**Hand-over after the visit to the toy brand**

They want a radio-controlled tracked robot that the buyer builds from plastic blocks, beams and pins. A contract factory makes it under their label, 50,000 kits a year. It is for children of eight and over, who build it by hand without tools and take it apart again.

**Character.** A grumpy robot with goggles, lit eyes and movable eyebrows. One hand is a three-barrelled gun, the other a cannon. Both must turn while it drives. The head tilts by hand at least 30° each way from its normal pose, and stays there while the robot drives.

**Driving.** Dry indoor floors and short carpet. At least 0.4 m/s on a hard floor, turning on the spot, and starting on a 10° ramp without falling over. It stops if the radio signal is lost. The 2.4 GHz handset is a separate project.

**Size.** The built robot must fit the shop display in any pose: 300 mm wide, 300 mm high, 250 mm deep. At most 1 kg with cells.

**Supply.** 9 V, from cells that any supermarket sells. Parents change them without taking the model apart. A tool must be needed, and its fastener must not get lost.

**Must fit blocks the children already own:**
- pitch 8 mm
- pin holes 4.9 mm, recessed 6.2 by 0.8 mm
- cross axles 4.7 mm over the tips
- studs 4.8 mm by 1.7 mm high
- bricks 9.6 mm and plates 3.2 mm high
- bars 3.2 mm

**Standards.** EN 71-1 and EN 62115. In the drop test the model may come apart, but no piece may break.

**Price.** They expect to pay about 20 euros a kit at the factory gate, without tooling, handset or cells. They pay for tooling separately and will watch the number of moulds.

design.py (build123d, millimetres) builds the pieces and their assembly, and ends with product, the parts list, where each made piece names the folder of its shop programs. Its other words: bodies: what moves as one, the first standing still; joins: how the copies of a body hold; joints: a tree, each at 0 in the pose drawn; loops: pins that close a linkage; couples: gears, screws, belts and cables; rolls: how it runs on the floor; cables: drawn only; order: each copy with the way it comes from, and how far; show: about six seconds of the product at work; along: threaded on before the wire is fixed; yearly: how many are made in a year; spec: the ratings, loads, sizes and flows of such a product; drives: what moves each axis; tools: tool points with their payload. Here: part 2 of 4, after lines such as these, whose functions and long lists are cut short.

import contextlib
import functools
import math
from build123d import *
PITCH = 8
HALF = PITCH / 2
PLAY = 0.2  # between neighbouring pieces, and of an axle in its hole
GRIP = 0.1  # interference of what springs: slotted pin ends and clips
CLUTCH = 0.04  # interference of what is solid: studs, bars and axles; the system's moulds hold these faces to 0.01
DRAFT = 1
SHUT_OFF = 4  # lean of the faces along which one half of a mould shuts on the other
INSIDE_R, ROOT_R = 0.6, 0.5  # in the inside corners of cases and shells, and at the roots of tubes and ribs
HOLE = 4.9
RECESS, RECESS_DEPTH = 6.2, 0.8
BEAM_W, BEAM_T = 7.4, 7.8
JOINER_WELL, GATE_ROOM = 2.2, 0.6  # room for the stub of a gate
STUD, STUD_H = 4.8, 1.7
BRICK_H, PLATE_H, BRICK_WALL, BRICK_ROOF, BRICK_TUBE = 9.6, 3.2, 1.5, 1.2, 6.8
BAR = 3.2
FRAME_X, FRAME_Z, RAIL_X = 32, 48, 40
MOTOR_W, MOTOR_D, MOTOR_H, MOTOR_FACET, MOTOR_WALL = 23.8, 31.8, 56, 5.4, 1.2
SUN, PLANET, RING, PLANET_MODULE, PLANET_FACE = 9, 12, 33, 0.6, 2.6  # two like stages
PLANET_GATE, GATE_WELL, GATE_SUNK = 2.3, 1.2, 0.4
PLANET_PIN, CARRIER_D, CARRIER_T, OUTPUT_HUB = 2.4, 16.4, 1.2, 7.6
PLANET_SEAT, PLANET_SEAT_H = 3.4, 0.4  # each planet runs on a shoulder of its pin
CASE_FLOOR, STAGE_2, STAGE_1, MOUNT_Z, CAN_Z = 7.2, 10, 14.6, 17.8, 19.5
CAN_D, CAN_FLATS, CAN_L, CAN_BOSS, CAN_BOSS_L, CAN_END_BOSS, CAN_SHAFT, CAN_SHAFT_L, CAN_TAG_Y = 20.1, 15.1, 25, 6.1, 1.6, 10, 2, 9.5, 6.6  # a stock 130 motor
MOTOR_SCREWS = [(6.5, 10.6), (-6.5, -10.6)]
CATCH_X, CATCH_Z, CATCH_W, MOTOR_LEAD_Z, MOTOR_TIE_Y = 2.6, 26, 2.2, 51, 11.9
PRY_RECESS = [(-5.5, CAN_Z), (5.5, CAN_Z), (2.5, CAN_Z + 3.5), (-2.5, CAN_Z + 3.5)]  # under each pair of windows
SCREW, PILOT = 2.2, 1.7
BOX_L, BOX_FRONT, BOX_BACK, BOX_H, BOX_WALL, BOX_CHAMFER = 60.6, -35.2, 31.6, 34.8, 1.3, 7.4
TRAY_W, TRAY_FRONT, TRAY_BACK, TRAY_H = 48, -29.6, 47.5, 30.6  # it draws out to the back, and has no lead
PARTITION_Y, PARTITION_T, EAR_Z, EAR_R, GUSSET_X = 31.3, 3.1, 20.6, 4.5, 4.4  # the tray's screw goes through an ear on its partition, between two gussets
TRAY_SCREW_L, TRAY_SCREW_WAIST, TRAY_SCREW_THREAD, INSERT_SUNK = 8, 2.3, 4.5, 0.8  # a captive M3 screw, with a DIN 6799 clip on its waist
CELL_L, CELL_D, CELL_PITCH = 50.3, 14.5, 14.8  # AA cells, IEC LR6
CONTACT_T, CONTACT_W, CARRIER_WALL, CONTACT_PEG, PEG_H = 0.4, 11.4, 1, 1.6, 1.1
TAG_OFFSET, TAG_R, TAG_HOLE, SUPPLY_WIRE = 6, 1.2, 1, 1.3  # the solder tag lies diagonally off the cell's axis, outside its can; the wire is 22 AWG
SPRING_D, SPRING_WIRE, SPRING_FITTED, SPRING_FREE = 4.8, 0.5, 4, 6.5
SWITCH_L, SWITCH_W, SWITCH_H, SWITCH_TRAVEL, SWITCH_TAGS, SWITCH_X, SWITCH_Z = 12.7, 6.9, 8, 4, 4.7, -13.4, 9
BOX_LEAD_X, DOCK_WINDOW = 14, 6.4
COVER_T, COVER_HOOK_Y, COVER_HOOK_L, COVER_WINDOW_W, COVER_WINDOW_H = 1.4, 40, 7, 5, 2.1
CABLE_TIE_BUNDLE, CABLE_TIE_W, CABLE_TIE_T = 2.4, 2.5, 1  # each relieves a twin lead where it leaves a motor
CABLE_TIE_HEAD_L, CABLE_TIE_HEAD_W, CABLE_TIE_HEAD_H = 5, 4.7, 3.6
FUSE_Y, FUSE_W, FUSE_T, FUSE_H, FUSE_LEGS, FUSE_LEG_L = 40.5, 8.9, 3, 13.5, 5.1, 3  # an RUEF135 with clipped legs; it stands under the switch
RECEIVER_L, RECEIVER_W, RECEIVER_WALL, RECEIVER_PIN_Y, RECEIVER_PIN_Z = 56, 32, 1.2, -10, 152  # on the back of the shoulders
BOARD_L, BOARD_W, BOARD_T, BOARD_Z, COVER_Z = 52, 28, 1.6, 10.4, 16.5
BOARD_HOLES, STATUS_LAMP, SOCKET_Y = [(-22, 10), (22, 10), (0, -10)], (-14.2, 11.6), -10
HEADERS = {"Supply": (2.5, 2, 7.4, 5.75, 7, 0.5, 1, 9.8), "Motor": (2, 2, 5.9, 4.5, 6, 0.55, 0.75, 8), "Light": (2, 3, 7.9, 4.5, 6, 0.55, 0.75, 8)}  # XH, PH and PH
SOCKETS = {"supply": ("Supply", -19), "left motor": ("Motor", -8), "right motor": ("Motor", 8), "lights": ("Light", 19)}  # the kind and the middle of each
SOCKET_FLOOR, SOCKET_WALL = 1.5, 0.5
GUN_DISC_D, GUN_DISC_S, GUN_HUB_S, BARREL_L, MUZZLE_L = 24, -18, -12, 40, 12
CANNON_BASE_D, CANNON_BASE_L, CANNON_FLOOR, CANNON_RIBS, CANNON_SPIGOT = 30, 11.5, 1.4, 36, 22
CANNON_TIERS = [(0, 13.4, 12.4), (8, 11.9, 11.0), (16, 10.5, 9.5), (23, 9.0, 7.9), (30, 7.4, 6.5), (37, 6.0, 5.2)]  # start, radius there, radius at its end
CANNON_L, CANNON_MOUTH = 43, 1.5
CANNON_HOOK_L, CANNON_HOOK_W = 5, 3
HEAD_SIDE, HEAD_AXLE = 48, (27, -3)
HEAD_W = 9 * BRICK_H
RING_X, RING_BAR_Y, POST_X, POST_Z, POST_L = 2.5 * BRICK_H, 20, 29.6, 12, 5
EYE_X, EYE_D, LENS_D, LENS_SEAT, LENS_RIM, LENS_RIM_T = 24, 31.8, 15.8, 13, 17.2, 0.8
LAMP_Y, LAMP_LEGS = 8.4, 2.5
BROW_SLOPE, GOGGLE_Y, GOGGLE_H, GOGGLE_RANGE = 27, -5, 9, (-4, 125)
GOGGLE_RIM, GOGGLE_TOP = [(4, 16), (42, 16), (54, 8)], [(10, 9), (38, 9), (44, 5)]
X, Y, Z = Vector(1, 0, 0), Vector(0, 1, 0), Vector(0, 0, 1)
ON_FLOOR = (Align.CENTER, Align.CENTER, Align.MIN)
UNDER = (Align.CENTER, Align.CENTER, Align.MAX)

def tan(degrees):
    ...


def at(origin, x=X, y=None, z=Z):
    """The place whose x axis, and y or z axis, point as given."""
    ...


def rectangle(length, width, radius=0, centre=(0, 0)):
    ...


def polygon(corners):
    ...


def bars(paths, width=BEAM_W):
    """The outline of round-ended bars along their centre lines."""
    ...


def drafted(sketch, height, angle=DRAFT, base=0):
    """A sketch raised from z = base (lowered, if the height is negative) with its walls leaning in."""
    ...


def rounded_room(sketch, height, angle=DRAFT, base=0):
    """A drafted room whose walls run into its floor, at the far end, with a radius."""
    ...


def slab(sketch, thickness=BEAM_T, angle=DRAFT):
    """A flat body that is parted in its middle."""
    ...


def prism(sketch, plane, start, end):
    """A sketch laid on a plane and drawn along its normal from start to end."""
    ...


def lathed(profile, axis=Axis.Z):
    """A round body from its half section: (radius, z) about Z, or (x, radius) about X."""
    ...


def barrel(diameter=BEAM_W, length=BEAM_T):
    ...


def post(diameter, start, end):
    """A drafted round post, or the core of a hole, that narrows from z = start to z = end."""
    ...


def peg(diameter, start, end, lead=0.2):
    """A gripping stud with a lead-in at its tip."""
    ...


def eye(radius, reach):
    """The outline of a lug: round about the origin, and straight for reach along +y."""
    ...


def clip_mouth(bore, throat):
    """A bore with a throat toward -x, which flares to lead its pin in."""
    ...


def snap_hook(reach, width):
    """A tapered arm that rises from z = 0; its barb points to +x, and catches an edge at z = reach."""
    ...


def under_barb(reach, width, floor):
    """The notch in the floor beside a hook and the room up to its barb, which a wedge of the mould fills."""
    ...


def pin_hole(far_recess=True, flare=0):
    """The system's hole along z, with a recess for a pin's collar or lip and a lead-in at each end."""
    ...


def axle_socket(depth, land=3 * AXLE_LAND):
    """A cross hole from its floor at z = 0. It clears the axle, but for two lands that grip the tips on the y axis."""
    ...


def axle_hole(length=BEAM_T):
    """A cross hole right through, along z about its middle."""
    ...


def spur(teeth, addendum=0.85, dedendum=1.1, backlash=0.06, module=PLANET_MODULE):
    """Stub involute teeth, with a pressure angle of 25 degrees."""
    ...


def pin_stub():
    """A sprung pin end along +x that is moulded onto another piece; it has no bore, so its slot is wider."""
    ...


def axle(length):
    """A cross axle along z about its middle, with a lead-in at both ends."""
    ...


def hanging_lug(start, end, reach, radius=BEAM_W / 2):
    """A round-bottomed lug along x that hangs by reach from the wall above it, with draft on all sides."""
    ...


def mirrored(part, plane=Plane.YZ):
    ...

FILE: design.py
# ---------------------------------------------------------------- gun and cannon
def make_gun_disc():
    r, end = GUN_DISC_D / 2, (HALF - PLAY) / 2
    with BuildPart() as part:
        add(lathed([(0, 0), (r - 0.6, 0), (r, end - 0.9), (r, end), (r - 1.1, end), (r - 1.2, end - 0.7), (3.7, end - 0.7), (3.6, end), (0, end)]))
        mirror(about=Plane.XY)
        add(axle_hole(2 * end), mode=Mode.SUBTRACT)
        add(slab(bars([[(-4.5, 0), (4.5, 0)]], 1), HALF, -DRAFT), mode=Mode.SUBTRACT)  # a slit lets the hub spring
        with PolarLocations(PITCH, 6, 30):
            Cylinder(HOLE / 2, HALF, mode=Mode.SUBTRACT)
    return part.part


def make_gun_hub():
    with BuildPart() as part:
        add(barrel())
        with PolarLocations(7.2, 3):  # the arms end short of their sockets' floors, clear of the gate's stub
            with Locations(Rot(0, 90, 0)):
                add(axle(PITCH + 0.4))
        add(axle_hole(), mode=Mode.SUBTRACT)
    return part.part


def make_barrel_socket():
    """The collar's underside is z = 0."""
    with BuildPart() as part:
        add(peg(HOLE + CLUTCH, 0, -2.6))
        Cylinder(2.7, 1, align=ON_FLOOR)
        add(post(5.2, 1, 5))
        add(lathed([(0, -2.6), (BAR / 2 + 0.05, -2.6), (BAR / 2, -1.5), (BAR / 2, 4.5), (BAR / 2 + 0.1, 5), (0, 5)]), mode=Mode.SUBTRACT)
    return part.part


def make_barrel():
    r = (BAR + CLUTCH) / 2
    return lathed([(0, 0), (0, r - 0.3), (0.3, r), (BARREL_L - 0.3, r), (BARREL_L, r - 0.3), (BARREL_L, 0)], Axis.X)


def make_muzzle():
    with BuildPart() as part:
        add(lathed([(0, 0), (2.6, 0), (3.7, 7), (3.85, 7.2), (3.9, MUZZLE_L - 0.5), (3.5, MUZZLE_L), (0, MUZZLE_L)]))
        add(lathed([(0, 0), (BAR / 2 + 0.08, 0), (BAR / 2, 1), (BAR / 2, 3.9), (2.3, 7), (2.5, MUZZLE_L), (0, MUZZLE_L)]), mode=Mode.SUBTRACT)
    return part.part


def make_trim():
    """A clear round plate whose hollow stud presses into a pin hole."""
    with BuildPart() as part:
        add(lathed([(0, 0), (3.85, 0), (3.85, 1.2), (3.4, 1.3), (3.35, PLATE_H), (0, PLATE_H)]))
        add(peg(HOLE + CLUTCH, 0, -2.9))
        add(lathed([(0, -2.9), (1.45, -2.9), (1.5, 1.2), (2.2, 1.2), (2.25, PLATE_H), (0, PLATE_H)]), mode=Mode.SUBTRACT)
    return part.part


CANNON_HOOKS = [at((0, way * (CANNON_SPIGOT / 2 - PLAY), CANNON_BASE_L), way * Y) for way in (-1, 1)]
CANNON_BARB = (CANNON_HOOK_L, CANNON_HOOK_W - 2 * PLAY)


def make_cannon_base():
    r = CANNON_BASE_D / 2
    with BuildPart() as part:
        add(post(CANNON_BASE_D - 1.6, 0, CANNON_BASE_L))
        with PolarLocations(r - 1.1, CANNON_RIBS):
            add(drafted(rectangle(2.2, 1.4), CANNON_BASE_L - 0.5, 0.7))
        add(peg(CANNON_SPIGOT + GRIP, CANNON_BASE_L, CANNON_BASE_L + 2.5, 0.3))
        add(post(CANNON_BASE_D - 4.4, 0, CANNON_BASE_L - CANNON_FLOOR), mode=Mode.SUBTRACT)
        add(post(CANNON_SPIGOT - 2.6, CANNON_BASE_L + 2.5, CANNON_BASE_L), mode=Mode.SUBTRACT)
        add(post(BEAM_W, CANNON_BASE_L - 1, CANNON_BASE_L - BEAM_T))
        with Locations(*CANNON_HOOKS):  # two hooks keep the cone on
            Box(PITCH, CANNON_HOOK_W + 2.8, 3, align=ON_FLOOR, mode=Mode.SUBTRACT)
            add(under_barb(*CANNON_BARB, CANNON_FLOOR), mode=Mode.SUBTRACT)
            add(snap_hook(*CANNON_BARB))
        with Locations((0, 0, CANNON_BASE_L - BEAM_T / 2)):
            add(axle_hole(), mode=Mode.SUBTRACT)
    return part.part


def make_cannon_cone():
    """Six tiers of shingles, each turned half a shingle on, and two flame fins."""
    ends = [tier[0] for tier in CANNON_TIERS[1:]] + [CANNON_L]
    with BuildPart() as part:
        for k, ((start, wide, narrow), end) in enumerate(zip(CANNON_TIERS, ends)):
            add(lathed([(0, start), (wide - 0.5, start), (narrow - 0.55, end), (0, end)]))
            shingle = polygon([(wide - 1.4, start), (wide - 0.45, start), (wide - 0.6, end - 0.4), (narrow - 1.2, end - 0.4)])
            with BuildPart(mode=Mode.PRIVATE) as one:
                add(prism(shingle, Plane.XZ, -HALF, HALF))
                add(drafted(rectangle(2 * wide + 4, wide * 0.42), end - start, 5, start), mode=Mode.INTERSECT)
            with PolarLocations(0, 8, 22.5 * k):
                add(one.part)
        with BuildPart(mode=Mode.PRIVATE) as fin:
            add(prism(polygon([(12, 0), (17, 0), (16.8, 7), (15.2, 14), (14.2, 18), (12.9, 18), (12.6, 12), (10.6, 10)]), Plane.XZ, -HALF, HALF))
            add(drafted(rectangle(40, 3.6), 19, 3), mode=Mode.INTERSECT)
        with PolarLocations(0, 2):
            add(fin.part)
        inside = [(narrow - 1.9, min(end, CANNON_L - CANNON_MOUTH) - 1.3) for (_, _, narrow), end in zip(CANNON_TIERS[1:], ends[1:])]
        add(lathed([(0, 0), (CANNON_SPIGOT / 2, 0), (CANNON_SPIGOT / 2, 2.8), (CANNON_SPIGOT / 2 - 0.05, CANNON_HOOK_L), (9.9, 7), *inside, (0, inside[-1][1])]), mode=Mode.SUBTRACT)
        add(post(6.4, CANNON_L, CANNON_L - CANNON_MOUTH), mode=Mode.SUBTRACT)
        with Locations((0, 0, CANNON_HOOK_L)):
            Box(CANNON_HOOK_W, CANNON_BASE_D, CANNON_TIERS[1][0] - CANNON_HOOK_L, align=ON_FLOOR, mode=Mode.SUBTRACT)  # windows for the hooks
    return part.part


# ---------------------------------------------------------------- head and neck
def studs(points, level):
    with BuildPart() as part:
        with Locations(*points):
            add(peg(STUD + CLUTCH, level, level + math.copysign(STUD_H, level), 0.15))
    return part.part


def grid(length, width):
    return [((i - (length - 1) / 2) * PITCH, (k - (width - 1) / 2) * PITCH) for i in range(length) for k in range(width)]


def hollow(length, width, depth, rounded=False):
    """The underside of a brick: straight where it grips the studs, drafted above, with pegs or tubes between the studs."""
    inside = rectangle(length * PITCH - PLAY - 2 * BRICK_WALL, width * PITCH - PLAY - 2 * BRICK_WALL, INSIDE_R + PLAY if rounded else 0)
    with BuildPart() as room:
        extrude(inside, 2)
        if depth > 2.01:
            add(drafted(inside, depth - 2, 0.7, 2))
        across = PITCH - STUD if width == 1 else BRICK_TUBE
        for x, y in grid(length - 1, max(width - 1, 1)):
            with Locations((x, y)):
                bore = 0 if width == 1 else STUD / 2
                lean = (depth - 2) * tan(0.7)
                upper = [(across / 2 + lean, depth), (max(bore - lean, 0), depth)] if depth > 2.01 else []
                add(lathed([(bore, 0), (across / 2, 0), (across / 2, 2), *upper, (bore, 2)]), mode=Mode.SUBTRACT)
        if rounded:
            fillet(room.edges().group_by(Axis.Z)[-1], ROOT_R)
        if width > 1:  # the tubes are hollowed where they meet the studs
            with Locations(*grid(length, width)):
                Cylinder(STUD / 2 - 0.01, STUD_H + 0.1, align=ON_FLOOR)
    return room.part


def brick(length, width, height, studded=True, rounded=False):
    with BuildPart() as part:
        add(drafted(rectangle(length * PITCH - PLAY, width * PITCH - PLAY), height, 0.6))
        chamfer(part.edges().group_by(Axis.Z)[-1], 0.2)
        add(hollow(length, width, height - BRICK_ROOF, rounded), mode=Mode.SUBTRACT)
        if studded:
            add(studs(grid(length, width), height))
    return part.part


def double_plate(length):
    """Studded on both faces, so that the head is built outward from its middle."""
    with BuildPart() as part:
        add(slab(rectangle(length * PITCH - PLAY, BEAM_T), PLATE_H))
        add(studs(grid(length, 1), PLATE_H / 2))
        add(studs(grid(length, 1), -PLATE_H / 2))
        with Locations(*grid(length, 1)):
            add(lathed([(0, -3.3), (1.35, -3.3), (1.3, 0), (1.35, 3.3), (0, 3.3)]), mode=Mode.SUBTRACT)
    return part.part


def make_brick_1x6():
    return brick(6, 1, BRICK_H)


def make_brick_1x1():
    return brick(1, 1, BRICK_H)


def make_plate_1x6():
    return brick(6, 1, PLATE_H)


def make_plate_1x1():
    return brick(1, 1, PLATE_H)


def make_plate_2x4():
    return brick(4, 2, PLATE_H)


def make_double_plate_1x6():
    return double_plate(6)


def make_double_plate_1x1():
    return double_plate(1)


def make_head_side():
    return brick(5, 4, BRICK_H, studded=False, rounded=True)


def make_head_corner():
    """A 1 x 6 brick whose +y edge is rounded right off."""
    with BuildPart() as part:
        add(drafted(rectangle(HEAD_SIDE - PLAY, BEAM_T), BRICK_H, 0.6))
        fillet(part.edges().filter_by(Axis.X).group_by(Axis.Z)[-1].sort_by(Axis.Y)[-1], 7)
        add(hollow(6, 1, 5.6), mode=Mode.SUBTRACT)
    return part.part


def make_neck_cover():
    """A curved 2 x 4 slope that rises toward +x."""
    length = 4 * PITCH - PLAY
    with BuildPart() as part:
        with BuildSketch(Plane.XZ):
            with BuildLine():
                Polyline((-length / 2, PLATE_H), (-length / 2, 0), (length / 2, 0), (length / 2, 5.4))
                RadiusArc((-length / 2, PLATE_H), (length / 2, 5.4), 200)
            make_face()
        extrude(amount=PITCH, both=True)
        add(drafted(rectangle(length, 2 * PITCH - PLAY), PITCH), mode=Mode.INTERSECT)
        add(hollow(4, 2, 2), mode=Mode.SUBTRACT)
    return part.part


RING_SOCKETS = [(x, y, way) for x, way in ((RING_BAR_Y, -1), (HEAD_SIDE - HALF, 1)) for y in (-POST_Z, POST_Z)]
BROW_PIVOT = at((HALF, HEAD_SIDE / 2 - HALF, POST_X - RING_X), Y, z=-X)


def ring_socket(x, y, way):
    """A blind hole for a post; it enters the cell at x, y along the head's depth."""
    with BuildPart() as hole:
        with Locations(at((x + way * HALF, y, POST_X - RING_X), Y, z=-way * X)):
            add(lathed([(0, -0.5), (STUD / 2 + 0.25, -0.5), (STUD / 2 + 0.05, 0.6), (STUD / 2, 1.5), (STUD / 2, 4.3), (STUD / 2 - 0.05, 6.4), (0, 6.4)]))
    return hole.part


@functools.cache
def make_head_ring():
    """An open 6 x 6 brick that ties the head's top to its bottom; x runs back from the face and y up"""
    edge = HEAD_SIDE / 2 - HALF
    cells = [(x, y) for x, y in grid(6, 6) for x in [x + HEAD_SIDE / 2] if abs(y) == edge or x in (RING_BAR_Y, HEAD_SIDE - HALF)]
    with BuildSketch() as outline:
        for y in (-edge, edge):
            add(rectangle(HEAD_SIDE - PLAY, BEAM_T, centre=(HEAD_SIDE / 2, y)))
        for x in (RING_BAR_Y, HEAD_SIDE - HALF):
            add(rectangle(BEAM_T, HEAD_SIDE - PLAY, centre=(x, 0)))
        add(rectangle(BEAM_T, BEAM_T, centre=HEAD_AXLE))
    with BuildPart() as part:
        add(drafted(outline.sketch, BRICK_H, 0.6))
        add(studs([cell for cell in cells if abs(cell[1]) == edge or abs(cell[1]) == POST_Z], BRICK_H))
        sockets = [(x, y) for x, y, _ in RING_SOCKETS] + [(HALF, edge)]
        with Locations(*[cell for cell in cells if cell not in sockets]):
            add(hollow(1, 1, BRICK_H - BRICK_ROOF), mode=Mode.SUBTRACT)
        with Locations((HALF + 0.5, edge)):
            Box(STUD + 1, STUD, STUD_H + 0.1, align=ON_FLOOR, mode=Mode.SUBTRACT)
        add(drafted(rectangle(1.3, 5.75, centre=(PITCH - 0.35, edge)), BRICK_H - 1.1, 0.6), mode=Mode.SUBTRACT)  # room for the lip of the eyebrow's pin
        with Locations(BROW_PIVOT):
            add(pin_hole(False), mode=Mode.SUBTRACT)
        for socket in RING_SOCKETS:
            add(ring_socket(*socket), mode=Mode.SUBTRACT)
        with Locations((*HEAD_AXLE, BRICK_H / 2)):
            add(axle_hole(BRICK_H), mode=Mode.SUBTRACT)
    return part.part


def make_head_ring_mirrored():
    return mirrored(make_head_ring(), Plane.XZ)


def head_post(shoulder):
    """A hollow post under z = 0 whose tip presses into a ring brick."""
    r = (STUD + CLUTCH) / 2
    foot = [(3.2, 0), (3.2 - shoulder * tan(0.7), -shoulder)] if shoulder else []
    tip = -shoulder - POST_L
    return lathed([(1.0, 0.5), (3.2, 0.5), *foot, (r, -shoulder), (r, -shoulder - 2.9), (r - 0.15, tip), (1.0 - tip * tan(1.2), tip)] if shoulder else
                  [(1.2, 1.9), (r + 0.06, 1.9), (r, -0.1), (r, -2.9), (r - 0.15, tip), (1.35, tip)])


POSTS = [(k * POST_X, z) for k in (-1, 1) for z in (-POST_Z, POST_Z)]


def make_head_back():
    with BuildPart() as part:
        add(drafted(rectangle(HEAD_W, HEAD_SIDE - PLAY, 7.5), PLATE_H))
        fillet(part.edges().group_by(Axis.Z)[-1], 0.6)
        add(drafted(rectangle(HEAD_W - 3, HEAD_SIDE - 3.2, 6), 1.7), mode=Mode.SUBTRACT)
        with Locations(*POSTS):
            add(head_post(0))
    return part.part


def make_face_plate():
    """Its front is z = 0. It carries the eyes, the nose and the two lamps."""
    thick = 1.8
    with BuildPart() as part:
        add(drafted(rectangle(HEAD_W - PLAY, 4 * PITCH - PLAY), -thick))
        with GridLocations(HEAD_W - 3.1, 0, 2, 1):
            add(drafted(rectangle(2.9, 4 * PITCH - PLAY), PLATE_H))
        with Locations((0, -PITCH, PLATE_H), (0, PITCH, PLATE_H)):
            Box(HEAD_W, 0.6, 0.6, rotation=(45, 0, 0), mode=Mode.SUBTRACT)  # seams across both side strips
        with Locations(*[(x, y, -thick) for x, y in POSTS]):
            add(head_post(RING_BAR_Y - HALF - PLATE_H - thick + 0.1))
        with GridLocations(2 * EYE_X, 0, 2, 1):
            with PolarLocations(3 * HALF, 8, 22.5):
                add(peg(STUD + CLUTCH, 0, STUD_H, 0.15))
            add(peg(LENS_SEAT + CLUTCH, 0, STUD_H))
            add(post(6, -thick, -4.2))
            add(lathed([(0, -4.2), (1.6, -4.2), (1.5 - GRIP / 2, -3.9), (1.5 - GRIP / 2, -2.7), (1.55, -thick), (1.6, 0), (LENS_SEAT / 2 - 1.2, 0), (LENS_SEAT / 2 - 1.15, STUD_H), (0, STUD_H)]), mode=Mode.SUBTRACT)
            add(drafted(rectangle(7, 1.1), 2.4, base=-4.2), mode=Mode.SUBTRACT)  # the boss is slit, and clips the lamp
        with Locations(*grid(2, 4)):
            add(peg(STUD + CLUTCH, 0, STUD_H, 0.15))
    return part.part


def make_eye_quarter():
    """It lies evenly about the x axis."""
    with BuildPart() as part:
        add(lathed([(PITCH + 0.1, LENS_RIM_T + 0.1), (LENS_RIM / 2 + 0.1, LENS_RIM_T + 0.1), (LENS_RIM / 2 + 0.15, 0), (EYE_D / 2, 0), (EYE_D / 2 - 0.05, PLATE_H - 0.2), (EYE_D / 2 - 0.25, PLATE_H), (PITCH + 0.15, PLATE_H)]))
        add(drafted(rectangle(20, 20, centre=(10.08, 10.08)), PLATE_H), rotation=(0, 0, -45), mode=Mode.INTERSECT)
        with BuildSketch():
            Circle(3 * HALF + STUD / 2)
            Circle(3 * HALF - STUD / 2, mode=Mode.SUBTRACT)
            add(rectangle(20, 20, centre=(11.3, 11.3)), rotation=-45, mode=Mode.INTERSECT)
        extrude(amount=2, mode=Mode.SUBTRACT)
    return part.part


def make_eye_lens():
    with BuildPart() as part:
        add(post(LENS_D, 0, PLATE_H))
        fillet(part.edges().group_by(Axis.Z)[-1], 0.3)
        add(post(LENS_RIM, 0, LENS_RIM_T))  # the four quarters hold this rim down
        split(bisect_by=Plane.YZ.offset(LENS_RIM / 2 + PLAY / 2 - GATE_ROOM), keep=Keep.BOTTOM)  # a flat for the gate
        Cylinder(LENS_SEAT / 2, 2, align=ON_FLOOR, mode=Mode.SUBTRACT)
    return part.part


NOSE_BAR_Z = PLATE_H - GOGGLE_Y


def make_nose():
    """A 2 x 4 tile, with two clips on each side of its middle for the goggles' bars."""
    with BuildSketch() as clip:
        with Locations((HALF, NOSE_BAR_Z)):
            add(eye(2.6, NOSE_BAR_Z - 3), rotation=180)
            add(clip_mouth(BAR, BAR - 0.5), rotation=-90, mode=Mode.SUBTRACT)
    with BuildPart() as part:
        add(drafted(rectangle(2 * PITCH - PLAY, 4 * PITCH - PLAY), PLATE_H))
        for y in (-5.6, 5.6):
            with BuildPart(mode=Mode.PRIVATE) as jaws:
                add(prism(clip.sketch, Plane.XZ, -PITCH, PITCH))
                add(drafted(rectangle(5.15, 2.9, centre=(HALF, y)), NOSE_BAR_Z - 1.1, 0.7, 3), mode=Mode.INTERSECT)
            add(jaws.part)
        mirror(about=Plane.YZ)
        with GridLocations(0, 26, 1, 2):
            add(drafted(rectangle(9.4, 5), 1, base=PLATE_H))
        with GridLocations(6.2, 26, 2, 2):
            add(drafted(rectangle(1.2, 3.4), -0.8, base=PLATE_H + 1), mode=Mode.SUBTRACT)
        add(hollow(4, 2, 2), rotation=(0, 0, 90), mode=Mode.SUBTRACT)
    return part.part


def goggle_outline(corners, inset=0):
    with BuildSketch() as outline:
        add(polygon(corners + [(x, -y) for x, y in reversed(corners)]))
        if inset:
            offset(amount=-inset, kind=Kind.INTERSECTION)
    return outline.sketch


def make_goggle():
    """A faceted clear screen on a bar along y."""
    wall = 1.3
    with BuildPart() as room:
        loft([goggle_outline(GOGGLE_RIM, 1.8), Pos(0, 0, GOGGLE_H - wall) * goggle_outline(GOGGLE_TOP, 0.8)], ruled=True)
        fillet([edge for edge in room.edges() if edge.center().Z > wall], INSIDE_R)
    with BuildPart() as part:
        loft([goggle_outline(GOGGLE_RIM), Pos(0, 0, GOGGLE_H) * goggle_outline(GOGGLE_TOP)], ruled=True)
        add(room.part, mode=Mode.SUBTRACT)
        Cylinder((BAR + GRIP) / 2, 22, rotation=(90, 0, 0))
        Cylinder(2.2, BEAM_T, rotation=(90, 0, 0))  # a barrel between the two clips
        with Locations((2.7, 9.5, 0), (2.7, -9.5, 0)):
            Box(5.4, 2.6, 2.4)
    return part.part


def make_eyebrow():
    """A strip along y that turns stiffly on its sprung pin."""
    with BuildPart() as part:
        add(slab(rectangle(PLATE_H, 4 * PITCH - PLAY, 0.2, (-PLATE_H / 2 - 0.05, 0))))
        add(pin_stub())
    return part.part


def make_lamp():
    with BuildPart() as part:
        Cylinder(1.9, 1, align=ON_FLOOR)
        Cylinder(1.5, 5.2, align=ON_FLOOR)
        fillet(part.edges().group_by(Axis.Z)[-1], 1.4)
        with GridLocations(LAMP_LEGS, 0, 2, 1):
            Box(0.5, 0.5, 4, align=UNDER)
    return part.part


# ---------------------------------------------------------------- motor unit, its inside
ORBIT = (SUN + PLANET) * PLANET_MODULE / 2
STAGE_RATIO = 1 + RING / SUN


def motor_section(inset=0):
    with BuildSketch() as section:
        Rectangle(MOTOR_W - 2 * inset, MOTOR_D - 2 * inset)
        chamfer(section.vertices(), MOTOR_FACET - inset * 0.6)
        fillet(section.vertices(), 3 - inset)
    return section.sketch


def make_gear_case():
    """Holds the ring gear of both stages and the output bearing; four lugs take the mounting pins."""
    with BuildPart() as part:
        add(drafted(rectangle(MOTOR_W, MOTOR_D + PITCH, 1), 1.3, base=CASE_FLOOR))
        add(post(MOTOR_W - 0.1, CASE_FLOOR + 1.3, MOUNT_Z))
        with Locations(*MOTOR_SCREWS):
            add(post(4.6, CASE_FLOOR + 1.3, MOUNT_Z))
            add(post(PILOT + 0.05, MOUNT_Z, MOUNT_Z - 6), mode=Mode.SUBTRACT)
        add(post(OUTPUT_HUB + 2.6, CASE_FLOOR, 0.1))
        for x in (-PITCH, PITCH):
            for way in (-1, 1):
                with Locations(at((x, way * 2 * PITCH, HALF), way * Y)):
                    add(hanging_lug(RECESS_DEPTH - BEAM_T / 2, BEAM_T / 2 - 0.05, CASE_FLOOR - HALF + 0.5))
                with Locations(at((x, way * 2 * PITCH, HALF), z=way * Y)):
                    add(pin_hole(False), mode=Mode.SUBTRACT)
        with BuildSketch(Plane.XY.offset(STAGE_2 - 0.1)):
            add(spur(RING, 1.1, 0.7, -0.08))
        extrude(amount=PITCH, mode=Mode.SUBTRACT)
        bore = (OUTPUT_HUB + PLAY) / 2
        add(lathed([(0, 0), (bore + 0.1, 0), (bore, 2), (bore, 6.5), (bore + 0.1, 8.5), (9, 8.5), (9.05, STAGE_2), (0, STAGE_2)]), mode=Mode.SUBTRACT)
    return part.part


def carrier_plate(top):
    """A plate that ends at z = top, with the three planets' pins on it."""
    with BuildPart() as plate:
        with Locations((0, 0, top)):
            Cylinder(CARRIER_D / 2, CARRIER_T, align=UNDER)
        with PolarLocations(ORBIT, 3):
            add(post(PLANET_SEAT, top, top + PLANET_SEAT_H))
            add(peg(PLANET_PIN, top, top + PLANET_SEAT_H + PLANET_FACE + 0.1))
    return plate.part


def make_output_carrier():
    with BuildPart() as part:
        add(carrier_plate(STAGE_2 - 0.15))
        add(post(OUTPUT_HUB + 0.05, STAGE_2 - 1, 0.1))
        add(post(CAN_SHAFT + 1, STAGE_2, STAGE_2 - 0.75), mode=Mode.SUBTRACT)  # room for the end of the motor's shaft
        with Locations(at((0, 0, PITCH), z=-Z)):
            add(axle_socket(PITCH - 0.1), mode=Mode.SUBTRACT)
    return part.part


def make_sun_carrier():
    """The motor's shaft runs freely through it."""
    with BuildPart() as part:
        add(carrier_plate(STAGE_1 - 0.15))
        add(prism(spur(SUN), Plane.XY, STAGE_2, STAGE_1 - 1))
        add(post(CAN_SHAFT + 0.35, STAGE_2, STAGE_1), mode=Mode.SUBTRACT)
    return part.part


def spur_gear(teeth, bore):
    with BuildPart() as part:
        extrude(spur(teeth), PLANET_FACE, dir=Z)
        Cylinder(bore / 2, 3 * PLANET_FACE, mode=Mode.SUBTRACT)
    return part.part


def make_planet():
    """Its gate lies in a well, and faces the carrier, outside the pin's shoulder: no stub rubs."""
    with BuildPart() as part:
        add(spur_gear(PLANET, PLANET_PIN + PLAY))
        with Locations((PLANET_GATE, 0)):
            add(post(GATE_WELL, PLANET_FACE, PLANET_FACE - GATE_SUNK), mode=Mode.SUBTRACT)
    return part.part


def make_pinion():
    return spur_gear(SUN, CAN_SHAFT - 0.06)  # it is pressed onto the shaft


CATCHES = [(x, way) for x in (-CATCH_X, CATCH_X) for way in (-1, 1)]
MOUNT_HOOKS = [at((x, way * (MOTOR_D / 2 - MOTOR_WALL - PLAY), CAN_Z), way * Y) for x, way in CATCHES]
MOUNT_BARB = (CATCH_Z - CAN_Z, CATCH_W - 0.3)


def make_motor_mount():
    """Closes the gear case, cradles the can by its flats, and hooks into the shell's four windows."""
    with BuildPart() as part:
        add(drafted(motor_section(), CAN_Z - MOUNT_Z, base=MOUNT_Z))
        with Locations((0, 0, CAN_Z)):
            with GridLocations(CAN_FLATS - GRIP + 1.4, 0, 2, 1):
                Box(1.4, 11, 2.9, align=ON_FLOOR)
        with Locations(*MOUNT_HOOKS):
            add(under_barb(*MOUNT_BARB, CAN_Z - MOUNT_Z), mode=Mode.SUBTRACT)
            add(snap_hook(*MOUNT_BARB))
        Cylinder(CAN_BOSS / 2 + 0.05, 2 * CAN_Z + 1, mode=Mode.SUBTRACT)
        with Locations(*MOTOR_SCREWS):
            Cylinder(SCREW / 2 + 0.1, 2 * CAN_Z + 1, mode=Mode.SUBTRACT)
    return part.part


def make_motor_shell():
    with BuildPart() as part:
        add(drafted(motor_section(), MOTOR_H - CAN_Z, 0.6, CAN_Z))
        fillet(part.edges().group_by(Axis.Z)[-1], 1)
        add(rounded_room(motor_section(MOTOR_WALL), MOTOR_H - CAN_Z - MOTOR_WALL, 0.6, CAN_Z), mode=Mode.SUBTRACT)
        with GridLocations(CAN_END_BOSS + 2.4, 0, 2, 1):  # ribs that keep the can down
            add(drafted(rectangle(1.3, 8), CAN_Z + CAN_L - MOTOR_H + 0.5, 0.7, MOTOR_H - 0.5))
        with Locations(*[(x, way * MOTOR_D / 2, CATCH_Z) for x, way in CATCHES]):
            Box(CATCH_W, HALF, CATCH_W, align=ON_FLOOR, mode=Mode.SUBTRACT)
        for way in (-1, 1):
            add(prism(polygon(PRY_RECESS), Plane.XZ, *sorted((way * (MOTOR_D / 2 - 0.25), way * MOTOR_D))), mode=Mode.SUBTRACT)
        with Locations((0, MOTOR_D / 2, MOTOR_LEAD_Z)):
            Box(6, HALF + 1, 2.4, mode=Mode.SUBTRACT)
    return part.part


def make_can_motor():
    """A 130-size motor whose front is z = 0, with the shaft pointing down."""
    with BuildPart() as part:
        with BuildSketch():
            Circle(CAN_D / 2)
            Rectangle(CAN_FLATS, CAN_D + 1, mode=Mode.INTERSECT)
        extrude(amount=CAN_L)
        fillet(part.faces().sort_by(Axis.Z)[0].edges(), 0.6)
        Cylinder(CAN_BOSS / 2, CAN_BOSS_L, align=UNDER)
        Cylinder(CAN_SHAFT / 2 + 0.02, 5, mode=Mode.SUBTRACT)
        with Locations((0, 0, CAN_L)):
            Cylinder(CAN_END_BOSS / 2, 2, align=ON_FLOOR)
            with GridLocations(0, 2 * CAN_TAG_Y, 1, 2):
                Box(2, 0.4, 3, align=ON_FLOOR)
    return part.part


def make_can_shaft():
    return peg(CAN_SHAFT, 2.4, -CAN_SHAFT_L)


def tapping_screw(length):
    with BuildPart() as part:
        add(lathed([(0, -length), (0.2, -length), (SCREW / 2, 1.7 - length), (SCREW / 2, 0), (2.1, 0), (2.1, 1), (1.4, 1.8), (0, 1.8)]))
        with Locations((0, 0, 1.8)):
            Box(2, 0.5, 2, mode=Mode.SUBTRACT)
            Box(0.5, 2, 2, mode=Mode.SUBTRACT)
    return part.part


def make_short_screw():
    return tapping_screw(6.5)


def make_long_screw():
    return tapping_screw(13)


# ---------------------------------------------------------------- battery box, its inside
TRAY_D, TRAY_MIDDLE = TRAY_BACK - TRAY_FRONT, (TRAY_BACK + TRAY_FRONT) / 2
TRAY_RIM, TRAY_FLOOR = TRAY_H / 2, 1.2 - TRAY_H / 2
CONTACT_Y = (CELL_L + SPRING_FITTED) / 2 + CONTACT_T  # from the cells' middle to the face of each carrier
CELL_Y = PARTITION_Y - CARRIER_WALL - CONTACT_Y
CELL_ROWS = [TRAY_FLOOR + CELL_D / 2 + level * CELL_PITCH for level in (0, 1)]
CARRIER_W, CARRIER_H = 2 * CELL_PITCH + CONTACT_W + 0.8, TRAY_RIM - TRAY_FLOOR
CARRIER_Z = (TRAY_RIM + TRAY_FLOOR) / 2
NOSE_Y = CELL_Y - CONTACT_Y - 2 * CARRIER_WALL  # the face of the carrier in the tray's nose, whose two plates are the supply's poles
DOCK_Y = NOSE_Y - SPRING_FITTED - 2 * CONTACT_T  # the face of the box's carrier, whose two springs meet these plates
SWITCH_Y, SWITCH_SEAT = TRAY_BACK - BOX_WALL - 0.25, SWITCH_Z - SWITCH_W / 2
GUSSET_END = TRAY_BACK - 5
EAR_FRONT, EAR_BACK = (y + k * (EAR_Z - TRAY_FLOOR) * tan(0.6) for y, k in ((PARTITION_Y, 1), (PARTITION_Y + PARTITION_T, -1)))
LUG_HOLES, LUG_END = (-PITCH, 0, PITCH), RAIL_X + BEAM_T / 2
PEG_OFFSET = 3.9  # each contact sits on pegs that lie diagonally off its cell's axis
COVER_HOOKS = [at((way * (TRAY_W / 2 - BOX_WALL - PLAY), COVER_HOOK_Y, 0), way * X, z=-Z) for way in (-1, 1)]
COVER_BARB, COVER_WINDOW_Z = (COVER_HOOK_L, COVER_WINDOW_W - 0.6), TRAY_RIM - COVER_HOOK_L

def box_lug():
    """The upper pin lug of the +x end, about its own middle plane."""
    root = BOX_L / 2 - 1
    with BuildSketch() as section:
        add(rectangle(4 * PITCH, BEAM_T - RECESS_DEPTH, centre=(0, RECESS_DEPTH / 2)))
        with GridLocations(4 * PITCH, 0, 2, 1):
            Circle(BEAM_W / 2)
    with BuildPart() as lug:
        with Locations(at((root, 0, 0), Y, z=X)):
            add(drafted(section.sketch, LUG_END - root, 0.6))
        add(slab(rectangle(2 * LUG_END, 60), 10), mode=Mode.INTERSECT)
        add(rounded_room(rectangle(5.2, 23.4, INSIDE_R + PLAY, (BOX_L / 2 + 2.9, 0)), -5.7, base=HALF), mode=Mode.SUBTRACT)
        with Locations(*[(RAIL_X, y) for y in LUG_HOLES]):
            add(pin_hole(False, 0.05), mode=Mode.SUBTRACT)
        with Locations(*[at((0, y, 0), Y, z=X) for y in (-2 * PITCH, 2 * PITCH)]):
            add(post(HOLE, LUG_END + 0.1, root + 1.5), mode=Mode.SUBTRACT)
    return lug.part


def box_outline(inset=0):
    """Seen from above; the front corners are cut off to clear the waist, and it runs on past the back."""
    side, front, corner = BOX_L / 2 - inset, BOX_FRONT + inset, BOX_CHAMFER - inset * 0.6
    half = [(side - corner, front), (side, front + corner), (side, BOX_BACK + HALF)]
    return polygon(half + [(-x, y) for x, y in reversed(half)])


def box_room():
    """The room for the tray, which narrows toward the front between four guide rails. The contact carrier stands there on two ribs, between two corner seats."""
    high, front = BOX_H - 2 * BOX_WALL, BOX_FRONT + BOX_WALL
    inward = lambda y: at((0, y, 0), X, z=Y)
    with BuildSketch() as section:
        add(rectangle(BOX_L - 2 * BOX_WALL - 0.6, high))
        with GridLocations(TRAY_W + 2.6, high, 2, 2):
            Rectangle(1, 6, mode=Mode.SUBTRACT)
    with BuildSketch() as seats:
        with Locations((0, high / 2 - 2)):
            with GridLocations(CARRIER_W - 0.8, 0, 2, 1):
                Rectangle(3.4, 6)
        add(rectangle(CARRIER_W + PLAY, CARRIER_H, centre=(0, -CARRIER_Z)), mode=Mode.SUBTRACT)
    with BuildPart() as room:
        with Locations(inward(BOX_BACK)):
            add(drafted(section.sketch, front - BOX_BACK, 0.6))
        add(prism(box_outline(BOX_WALL), Plane.XY, -BOX_H, BOX_H), mode=Mode.INTERSECT)
        fillet([edge for edge in room.edges() if edge.center().Y < BOX_BACK - 1 and not edge.is_interior], INSIDE_R)
        with Locations(inward(front)):
            add(prism(seats.sketch, Plane.XY, 0, DOCK_Y - front), mode=Mode.SUBTRACT)
            with GridLocations(2 * CELL_PITCH, 0, 2, 1):
                Box(1.2, 20, DOCK_Y - CARRIER_WALL - front, align=ON_FLOOR, mode=Mode.SUBTRACT)
        fillet([edge for foot in room.faces().sort_by(Axis.Y)[0].inner_wires() for edge in foot.edges()], ROOT_R)
    return room.part


def make_battery_box():
    """A sleeve that carries the shoulders on its lugs, and is open at the back; its lead leaves by a slot in the top."""
    with BuildPart() as lugs:
        with Locations((0, 0, PITCH)):
            add(box_lug())
        mirror(about=Plane.XY)
        with Locations(at((BOX_L / 2 - 1, BOX_BACK - 2, 0), Y, z=X)):
            add(drafted(rectangle(1.4, 12), 6))  # keeps the motor's lead off the universal joint
        mirror(about=Plane.YZ)
    with BuildPart() as part:
        add(drafted(box_outline(), BOX_H / 2 - PITCH, 0.6, PITCH))
        add(drafted(box_outline(), -BOX_H / 2 - PITCH, 0.6, PITCH))
        add(lugs.part)
        with Locations(at((0, BOX_BACK, EAR_Z), -Y, z=-Z)):
            add(hanging_lug(-1, TRAY_SCREW_L + 0.5, EAR_Z - BOX_H / 2 + 0.3, EAR_R))
        split(bisect_by=Plane.XZ.offset(-BOX_BACK), keep=Keep.TOP)
        add(box_room(), mode=Mode.SUBTRACT)
        with Locations((BOX_LEAD_X, BOX_FRONT + BOX_WALL + 0.8, BOX_H / 2)):
            Box(2 * SUPPLY_WIRE + 0.4, 1.6, 2.5, align=UNDER, mode=Mode.SUBTRACT)
        with Locations(at((0, BOX_BACK - INSERT_SUNK, EAR_Z), X, z=Y)):  # for an M3 insert, and the screw's clip
            add(lathed([(0, 1), (3.2, 1), (3.2, 0), (2, 0), (2, -4), (1.7, -4), (1.65, -6.2), (0, -6.2)]), mode=Mode.SUBTRACT)
    return part.part


def tray_rib(length, width, centre, top):
    return drafted(rectangle(length, width, centre=centre), top - TRAY_FLOOR + 0.1, 0.6, TRAY_FLOOR - 0.1)


def tray_notches():
    """Two in the nose, where the box's springs reach in, and one in the back for the switch's lever; each widens toward the rim."""
    nose = [(x, TRAY_FRONT + BOX_WALL / 2, DOCK_WINDOW, CELL_ROWS[1] - DOCK_WINDOW / 2) for x in (-CELL_PITCH, CELL_PITCH)]
    back = (SWITCH_X, TRAY_BACK - BOX_WALL / 2, SWITCH_TRAVEL + 5, SWITCH_Z - 2)
    return [drafted(rectangle(width, 2 * BOX_WALL, centre=(x, y)), TRAY_RIM - sill, -SHUT_OFF, sill) for x, y, width, sill in (*nose, back)]


def make_battery_tray():
    """Six cells lie in two layers in front of the partition, the switch and the fuse behind it. Two cross walls rise as gussets beside the ear."""
    top = EAR_Z + EAR_R
    with BuildSketch() as wall:
        add(rectangle(TRAY_W, 2 * TRAY_RIM))
        add(rectangle(2 * GUSSET_X, top, centre=(0, top / 2)))
        with Locations((0, EAR_Z)):
            Circle(1.6, mode=Mode.SUBTRACT)
    with BuildPart() as partition:
        add(tray_rib(TRAY_W - 1.4, PARTITION_T, (0, PARTITION_Y + PARTITION_T / 2), top))
        add(prism(wall.sketch, Plane.XZ, -TRAY_BACK, 0), mode=Mode.INTERSECT)
        add(drafted(rectangle(9, 6, centre=(1 - TRAY_W / 2, PARTITION_Y + 1)), -6, base=TRAY_RIM), mode=Mode.SUBTRACT)  # two wires pass here
    gusset = [(EAR_FRONT + 0.2, TRAY_FLOOR - 0.1), (TRAY_BACK - 0.8, TRAY_FLOOR - 0.1), (TRAY_BACK - 0.8, TRAY_RIM), (GUSSET_END, TRAY_RIM), (GUSSET_END - 0.1, TRAY_RIM + 2), (EAR_BACK + 1, top), (EAR_FRONT + 0.2, top)]
    with BuildPart() as cross_walls:
        with GridLocations(2 * GUSSET_X, 0, 2, 1):
            add(tray_rib(2.2, 2 * TRAY_BACK, (0, 0), top))
        add(prism(polygon(gusset), Plane.YZ, -PITCH, PITCH), mode=Mode.INTERSECT)
    with BuildPart() as part:
        add(drafted(rectangle(TRAY_W, TRAY_D, 2, (0, TRAY_MIDDLE)), -TRAY_H, 0.6, TRAY_RIM))
        add(drafted(rectangle(TRAY_W - 2 * BOX_WALL, TRAY_D - 2 * BOX_WALL, centre=(0, TRAY_MIDDLE)), TRAY_FLOOR - TRAY_RIM, 0.6, TRAY_RIM), mode=Mode.SUBTRACT)
        add(partition.part)
        add(cross_walls.part)
        for x in (-CELL_PITCH / 2, CELL_PITCH / 2):  # ridges between the cells
            add(prism(polygon([(x - 1.6, TRAY_FLOOR - 0.1), (x + 1.6, TRAY_FLOOR - 0.1), (x + 0.5, TRAY_FLOOR + 2.9), (x - 0.5, TRAY_FLOOR + 2.9)]), Plane.XZ, -CELL_Y - 20, 20 - CELL_Y))
            add(tray_rib(1.3, 2, (x, NOSE_Y - 1.05), -1))  # ribs that back the two front carriers against the cells' springs
        for k in (-1, 1):  # the switch stands on two ribs, in a pocket that the cover shuts
            add(tray_rib(1.6, 10.4, (SWITCH_X + k * 3, SWITCH_Y - 4.4), SWITCH_SEAT + 2.4))
        corners = [edge for edge in part.edges() if abs(edge.bounding_box().min.Z - TRAY_FLOOR) < 0.01 and edge.is_interior]
        seats = [edge for edge in part.edges().filter_by(Axis.X) if min(abs(edge.center().Y - y) for y in (NOSE_Y, PARTITION_Y)) < 0.1]
        fillet([edge for edge in corners if edge not in seats], INSIDE_R)  # the contact carriers stand in square seats
        with BuildSketch(Plane.XY.offset(TRAY_FLOOR)):  # a finger pushes the cells out through these
            with Locations((0, CELL_Y)):
                with GridLocations(CELL_PITCH, 0, 3, 1):
                    SlotOverall(24, 9, rotation=90)
        extrude(amount=-2, mode=Mode.SUBTRACT)
        with Locations((SWITCH_X, SWITCH_Y - SWITCH_H / 2, SWITCH_SEAT)):
            Box(SWITCH_L + PLAY, SWITCH_H + PLAY, 3, align=ON_FLOOR, mode=Mode.SUBTRACT)
        add(tray_notches(), mode=Mode.SUBTRACT)
        with Locations(*[(x, COVER_HOOK_Y, COVER_WINDOW_Z) for x in (-TRAY_W / 2, TRAY_W / 2)]):
            Box(HALF, COVER_WINDOW_W, COVER_WINDOW_H, align=UNDER, mode=Mode.SUBTRACT)
    return part.part


def make_switch_cover():
    """Its underside is z = 0; two hooks catch in the tray's windows, and two slots pass its gussets."""
    front = PARTITION_Y + PARTITION_T
    with BuildPart() as part:
        add(drafted(rectangle(TRAY_W - PLAY, TRAY_BACK - front, 1.9, (0, (TRAY_BACK + front) / 2)), COVER_T))
        with Locations(*[(x, front, 0) for x in (-GUSSET_X, GUSSET_X)]):
            Box(2, 2 * (GUSSET_END + PLAY - front), HALF, mode=Mode.SUBTRACT)
        with Locations((SWITCH_X, SWITCH_Y - 2, 0)):
            Box(SWITCH_L - 3, 1.2, TRAY_RIM - SWITCH_Z - SWITCH_W / 2 - 0.1, align=UNDER)  # keeps the switch down
            with GridLocations(SWITCH_L + PLAY + 1.2, 0, 2, 1):
                add(drafted(rectangle(1.2, 2.4), SWITCH_Z + 1 - TRAY_RIM, 0.6))  # and in its place
        with Locations(*COVER_HOOKS):
            add(under_barb(*COVER_BARB, COVER_T), mode=Mode.SUBTRACT)
            add(snap_hook(*COVER_BARB))
    return part.part


def make_fuse():
    with BuildPart() as part:
        Box(FUSE_W, FUSE_T, FUSE_H, align=ON_FLOOR)
        fillet(part.edges().filter_by(Axis.Z), 1)
        with Locations((0, 0, FUSE_H)):
            with GridLocations(FUSE_LEGS, 0, 2, 1):
                Cylinder(0.25, FUSE_LEG_L, align=ON_FLOOR)
    return part.part


def make_cable_tie():
    r = CABLE_TIE_BUNDLE / 2
    with BuildPart() as tie:
        with Locations((-r - CABLE_TIE_T / 2, 0, -r - CABLE_TIE_HEAD_H / 2)):
            Box(CABLE_TIE_HEAD_L, CABLE_TIE_HEAD_W, CABLE_TIE_HEAD_H)
            fillet(tie.edges().filter_by(Axis.Z), CABLE_TIE_HEAD_L / 5)
            fillet(tie.faces().sort_by(Axis.Z)[0].edges(), CABLE_TIE_T / 3)
            Box(CABLE_TIE_T * 2, CABLE_TIE_W + 0.6, CABLE_TIE_HEAD_H, mode=Mode.SUBTRACT)  # the slot for the tail
            Box(CABLE_TIE_T, CABLE_TIE_W, CABLE_TIE_HEAD_H)  # the tail, cut flush
        with BuildSketch(Plane.XZ):  # the strap leaves the head sideways and comes back down into it
            Circle(r + CABLE_TIE_T)
            with Locations((-(r + CABLE_TIE_T) / 2, -(r + CABLE_TIE_T) / 2)):
                Rectangle(r + CABLE_TIE_T, r + CABLE_TIE_T)
            Circle(r, mode=Mode.SUBTRACT)
            with Locations((-r / 2, -r / 2)):
                Rectangle(r, r, mode=Mode.SUBTRACT)
        extrude(amount=CABLE_TIE_W / 2, both=True)
    return tie.part


def make_insert():
    with BuildPart() as part:
        Cylinder(2, 4, align=UNDER)
        Cylinder(1.5, 4, align=UNDER, mode=Mode.SUBTRACT)
    return part.part


def make_tray_screw():
    tip, waist, shoulder = -TRAY_SCREW_L, TRAY_SCREW_WAIST / 2, TRAY_SCREW_THREAD - TRAY_SCREW_L
    with BuildPart() as part:
        add(lathed([(0, tip), (1.15, tip), (1.5, tip + 0.4), (1.5, shoulder), (waist, shoulder), (waist, 0), (2.8, 0), (2.8, 1.1), (1.6, 2.4), (0, 2.4)]))
        with Locations((0, 0, 2.4)):
            Box(3, 0.7, 3, mode=Mode.SUBTRACT)
            Box(0.7, 3, 3, mode=Mode.SUBTRACT)
    return part.part


def make_screw_clip():
    """It cannot pass the thread or the ear's hole, so the screw stays on the tray."""
    with BuildPart() as part:
        with BuildSketch():
            Circle(3)
            add(clip_mouth(TRAY_SCREW_WAIST, 1.94), mode=Mode.SUBTRACT)
        extrude(amount=0.6)
    return part.part


def make_contact_carrier():
    """An end plate for six cells, with its face at z = 0; four pegs hold the contact of each, and keep a reversed cell's flat end off it. Two more carry the contacts between tray and box."""
    with BuildPart() as part:
        add(drafted(rectangle(CARRIER_W, CARRIER_H - PLAY, 1), -CARRIER_WALL))
        with Locations((0, sum(CELL_ROWS) / 2 - CARRIER_Z)):
            with GridLocations(CELL_PITCH, CELL_PITCH, 3, 2):
                with GridLocations(2 * PEG_OFFSET, 2 * PEG_OFFSET, 2, 2):
                    add(peg(CONTACT_PEG + GRIP, 0, PEG_H, 0.15))
    return part.part


def contact_corners(cells):
    """The outline as (x, y, radius); the single plate has a solder tag in place of one corner."""
    x, y = (cells * CELL_PITCH - CELL_PITCH + CONTACT_W) / 2, CONTACT_W / 2
    side, tip = TAG_R * math.sqrt(2), TAG_OFFSET + TAG_R * math.sqrt(2)
    tag = [(x, y - side, 0.4), (tip, tip - side, TAG_R - 0.2), (tip - side, tip, TAG_R - 0.2), (x - side, y, 0.4)]
    return [(-x, y, 1), (-x, -y, 1), (x, -y, 1), *(tag if cells == 1 else [(x, y, 1)])]


def contact_holes(cells):
    """As (x, y, diameter)."""
    pegs = [((k - (cells - 1) / 2) * CELL_PITCH + a * PEG_OFFSET, b * PEG_OFFSET, CONTACT_PEG) for k in range(cells) for a in (-1, 1) for b in (-1, 1)]
    return pegs + ([(TAG_OFFSET, TAG_OFFSET, TAG_HOLE)] if cells == 1 else [])


def contact(cells):
    with BuildPart() as part:
        with BuildSketch() as blank:
            add(polygon([corner[:2] for corner in contact_corners(cells)]))
            for x, y, radius in contact_corners(cells):
                fillet(blank.vertices().sort_by_distance((x, y))[0], radius)
            for x, y, diameter in contact_holes(cells):
                with Locations((x, y)):
                    Circle(diameter / 2, mode=Mode.SUBTRACT)
        extrude(amount=CONTACT_T)
    return part.part


def make_bridge_contact():
    return contact(2)


def make_end_contact():
    return contact(1)


def make_cell_spring():
    with BuildPart() as part:
        Cylinder(SPRING_D / 2, SPRING_FITTED, align=ON_FLOOR)
        Cylinder(SPRING_D / 2 - SPRING_WIRE, SPRING_FITTED, align=ON_FLOOR, mode=Mode.SUBTRACT)
    return part.part


def make_cell():
    return lathed([(0, 0), (6.75, 0), (7.15, 0.5), (7.15, 48.6), (6.75, 49.1), (2.55, 49.1), (2.55, CELL_L), (0, CELL_L)])


def make_switch_body():
    with BuildPart() as part:
        Box(SWITCH_L, SWITCH_W, SWITCH_H, align=UNDER)
        Box(4 + SWITCH_TRAVEL, 3.2, 2, mode=Mode.SUBTRACT)
        with Locations((0, 0, -SWITCH_H)):
            with GridLocations(SWITCH_TAGS, 0, 3, 1):
                Box(1.2, 0.4, 3.2, align=UNDER)
    return part.part


def make_switch_lever():
    with BuildPart() as part:
        with Locations((0, 0, -0.95)):
            Box(4, 3, 4.95, align=ON_FLOOR)
    return part.part


def make_switch_knob():
    with BuildPart() as part:
        add(drafted(rectangle(7, 5.6, 1), 3.9))
        fillet(part.edges().group_by(Axis.Z)[-1], 0.7)
        Box(4 - GRIP, 3 - GRIP, 2.2, align=ON_FLOOR, mode=Mode.SUBTRACT)
    return part.part


# ---------------------------------------------------------------- receiver
RECEIVER_PINS = [(x, RECEIVER_PIN_Y) for x in (-2 * PITCH, 2 * PITCH)]


def header_pins(kind, middle=0):
    pitch, ways = HEADERS[kind][:2]
    return [middle + (k - (ways - 1) / 2) * pitch for k in range(ways)]


def make_receiver_base():
    rim = BOARD_Z + BOARD_T
    with BuildPart() as part:
        add(drafted(rectangle(RECEIVER_L, RECEIVER_W, 2.5), -rim + 0.1, base=rim))
        add(rounded_room(rectangle(RECEIVER_L - 2 * RECEIVER_WALL, RECEIVER_W - 2 * RECEIVER_WALL, 1.3), 1.4 - rim, base=rim), mode=Mode.SUBTRACT)
        with Locations(*RECEIVER_PINS):
            add(post(BEAM_W, 1, PITCH - RECESS_DEPTH - 0.1))
            add(drafted(rectangle(5, 2.6, centre=(0, -3.8)), 5, 0.7, 1))  # ties the boss to the wall
        with Locations(*[at((x, y, HALF), z=-Z) for x, y in RECEIVER_PINS]):
            add(pin_hole(False), mode=Mode.SUBTRACT)
        with Locations(*BOARD_HOLES):
            add(post(4.8, 1, BOARD_Z))
            add(post(PILOT + 0.08, BOARD_Z, BOARD_Z - 8), mode=Mode.SUBTRACT)
        with Locations(*[(x, -BOARD_W / 2 - 0.1) for x in (-9, 9)]):  # ribs under the sockets' edge
            add(drafted(rectangle(1.3, 2.4), BOARD_Z - 1, 0.7, 1))
    return part.part


def make_receiver_cover():
    rim = BOARD_Z + BOARD_T
    with BuildPart() as part:
        add(drafted(rectangle(RECEIVER_L, RECEIVER_W, 2.5), COVER_Z - rim, base=rim))
        fillet(part.edges().group_by(Axis.Z)[-1], 0.8)
        add(rounded_room(rectangle(RECEIVER_L - 2 * RECEIVER_WALL, RECEIVER_W - 2 * RECEIVER_WALL, 1.3), COVER_Z - rim - RECEIVER_WALL, base=rim), mode=Mode.SUBTRACT)
        with Locations(*BOARD_HOLES):
            add(post(4.8, COVER_Z - 1, rim))
            add(post(SCREW + 0.3, COVER_Z, rim), mode=Mode.SUBTRACT)
        for kind, x in SOCKETS.values():
            _, _, length, width, _, offside, _, _ = HEADERS[kind]
            with Locations((x, SOCKET_Y - offside, COVER_Z)):
                Box(length + 0.5, width + 0.5, 2.6, mode=Mode.SUBTRACT)
        with Locations((*STATUS_LAMP, COVER_Z)):
            Cylinder(1, 3, mode=Mode.SUBTRACT)
    return part.part


def make_receiver_board():
    with BuildPart() as part:
        with BuildSketch():
            RectangleRounded(BOARD_L, BOARD_W, 1)
            with Locations(*BOARD_HOLES):
                Circle(SCREW / 2 + 0.1, mode=Mode.SUBTRACT)
            for kind, middle in SOCKETS.values():
                *_, drill, _ = HEADERS[kind]
                with Locations(*[(x, SOCKET_Y) for x in header_pins(kind, middle)]):
                    Circle(drill / 2, mode=Mode.SUBTRACT)
        extrude(amount=BOARD_T)
    return part.part


def socket(kind):
    """A shrouded header, about the middle of its row of pins."""
    _, _, length, width, height, offside, _, _ = HEADERS[kind]
    with BuildPart() as part:
        with Locations((0, -offside)):
            Box(length, width, height, align=ON_FLOOR)
            with Locations((0, 0, SOCKET_FLOOR)):
                Box(length - 2 * SOCKET_WALL, width - 2 * SOCKET_WALL, height, align=ON_FLOOR, mode=Mode.SUBTRACT)
                with Locations((0, width / 2)):
                    Box(1.2, 1.2, height, align=ON_FLOOR, mode=Mode.SUBTRACT)  # keyway
        with Locations(*[(x, 0) for x in header_pins(kind)]):
            Cylinder(0.32, 3.2, align=UNDER)
    return part.part


def plug(kind):
    """As it sits in its header, with a flange to pull it by."""
    _, _, length, width, _, offside, _, mated = HEADERS[kind]
    with BuildPart() as part:
        with Locations((0, -offside, SOCKET_FLOOR)):
            Box(length - 2 * SOCKET_WALL, width - 2 * SOCKET_WALL, mated - SOCKET_FLOOR, align=ON_FLOOR)
            with Locations((0, width / 2 - 0.4)):
                Box(1, 0.6, mated - SOCKET_FLOOR, align=ON_FLOOR)  # key
        with Locations((0, -offside, mated)):
            Box(length - 0.1, width, 0.8, align=UNDER)
    return part.part


def make_supply_socket():
    return socket("Supply")


def make_motor_socket():
    return socket("Motor")


def make_light_socket():
    return socket("Light")


def make_supply_plug():
    return plug("Supply")


def make_motor_plug():
    return plug("Motor")


def make_light_plug():
    return plug("Light")


# ---------------------------------------------------------------- the kit's pieces
ABS, POM, PC = "ABS", "acetal (POM)", "PC"
WHITE, LIGHT, GREY, DARK, BLACK = "#e6e8ea plastic", "#c3c7cb plastic", "#9a9ea3 plastic", "#47484c plastic", "#1b1b1d plastic"
BLUE, SKY, SLATE, TAN, ORANGE, YELLOW = "#1666b0 plastic", "#86b6f2 plastic", "#8fa3ad plastic", "#dcc482 plastic", "#f58a1f plastic", "#f0c419 plastic"
CLEAR, CLEAR_BLUE = "clear", "clear #1fa3e6"

MADE = {
    "Spacer": ("spacer", ABS, DARK),
    "Beam 3 black": ("beam_3", ABS, BLACK),
    "Beam 4 dark": ("beam_4", ABS, DARK),
    "Beam 5 dark": ("beam_5", ABS, DARK),
    "Beam 7 dark": ("beam_7", ABS, DARK),
    "Beam 7 black": ("beam_7", ABS, BLACK),
    "Beam 9 light": ("beam_9", ABS, LIGHT),
    "Beam 11 black": ("beam_11", ABS, BLACK),
    "Cross block": ("cross_block", ABS, BLACK),
    "Bent beam": ("bent_beam", ABS, DARK),
    "Side rail": ("side_rail", ABS, BLACK),
    "Frame": ("frame", ABS, WHITE),
    "Bulkhead": ("bulkhead", ABS, BLACK),
    "Gear corner": ("gear_corner", "PA6", BLACK),
    "Gear fork": ("gear_fork", ABS, DARK),
    "Tee beam": ("tee_beam", ABS, DARK),
    "Waist post": ("waist_post", ABS, BLACK),
    "Waist beam white": ("waist_beam", ABS, WHITE),
    "Waist beam blue": ("waist_beam", ABS, BLUE),
    "Skirt bracket": ("skirt_bracket", ABS, BLACK),
    "Shoulder brace": ("shoulder_brace", ABS, BLACK),
    "Tail beam": ("tail_beam", ABS, BLACK),
    "Tail bracket": ("tail_bracket", ABS, BLACK),
    "Neck strut": ("neck_strut", ABS, BLACK),
    "Neck bracket": ("neck_bracket", ABS, BLACK),
    "Click wheel": ("click_wheel", POM, GREY),
    "Arm hub": ("arm_hub", POM, BLACK),
    "Pin": ("pin", POM, BLACK),
    "Long pin": ("long_pin", POM, BLUE),
    "Long pin grey": ("long_pin", POM, GREY),
    "Stud pin": ("stud_pin", POM, GREY),
    "Axle pin": ("axle_pin", POM, BLUE),
    "Axle 3": ("axle_3", POM, LIGHT),
    "Axle 4": ("axle_4", POM, BLACK),
    "Axle 4 light": ("axle_4", POM, LIGHT),
    "Axle 5": ("axle_5", POM, LIGHT),
    "Axle 6": ("axle_6", POM, BLACK),
    "Axle 8": ("axle_8", POM, LIGHT),
    "Axle 10": ("axle_10", POM, BLACK),
    "Bush": ("bush", POM, LIGHT),
    "Bush black": ("bush", POM, BLACK),
    "Half bush": ("half_bush", POM, GREY),
    "Axle joiner yellow": ("axle_joiner", POM, YELLOW),
    "Bevel gear": ("bevel_gear", POM, TAN),
    "Bevel gear black": ("bevel_gear", POM, BLACK),
    "Spur gear": ("spur_gear", POM, GREY),
    "Joint yoke": ("joint_yoke", POM, LIGHT),
    "Joint spider": ("joint_spider", "PA6", BLACK),
    "Angle connector": ("angle_connector", ABS, DARK),
    "Angle connector black": ("angle_connector", ABS, BLACK),
    "Large sprocket": ("large_sprocket", ABS, SLATE),
    "Small sprocket": ("small_sprocket", ABS, SLATE),
    "Track link": ("track_link", POM, "#2c2c2f plastic"),
    "Wheel dish": ("wheel_dish", ABS, DARK),
    "Chain link": ("chain_link", POM, DARK),
    "Flank fairing": ("long_fairing", ABS, DARK),
    "Flank fairing mirrored": ("long_fairing_mirrored", ABS, DARK),
    "Shoulder fairing": ("long_fairing", ABS, WHITE),
    "Shoulder fairing mirrored": ("long_fairing_mirrored", ABS, WHITE),
    "Chest fairing": ("short_fairing", ABS, WHITE),
    "Chest fairing mirrored": ("short_fairing_mirrored", ABS, WHITE),
    "Arm shell light": ("arm_shell", ABS, LIGHT),
    "Arm shell dark": ("arm_shell", ABS, DARK),
    "Gun disc": ("gun_disc", ABS, DARK),
    "Gun hub": ("gun_hub", POM, DARK),
    "Barrel socket": ("barrel_socket", "PA6", GREY),
    "Barrel": ("barrel", ABS, BLACK),
    "Muzzle": ("muzzle", "PA6", ORANGE),
    "Trim": ("trim", PC, CLEAR_BLUE),
    "Cannon base": ("cannon_base", PC, CLEAR_BLUE),
    "Cannon cone": ("cannon_cone", PC, CLEAR_BLUE),
    "Brick 1x6": ("brick_1x6", ABS, LIGHT),
    "Brick 1x1": ("brick_1x1", ABS, LIGHT),
    "Plate 1x6": ("plate_1x6", ABS, LIGHT),
    "Plate 1x1": ("plate_1x1", ABS, LIGHT),
    "Plate 2x4": ("plate_2x4", ABS, BLACK),
    "Double plate 1x6": ("double_plate_1x6", ABS, LIGHT),
    "Double plate 1x1": ("double_plate_1x1", ABS, LIGHT),
    "Head ring": ("head_ring", ABS, LIGHT),
    "Head ring mirrored": ("head_ring_mirrored", ABS, LIGHT),
    "Head corner": ("head_corner", ABS, LIGHT),
    "Head side": ("head_side", ABS, DARK),
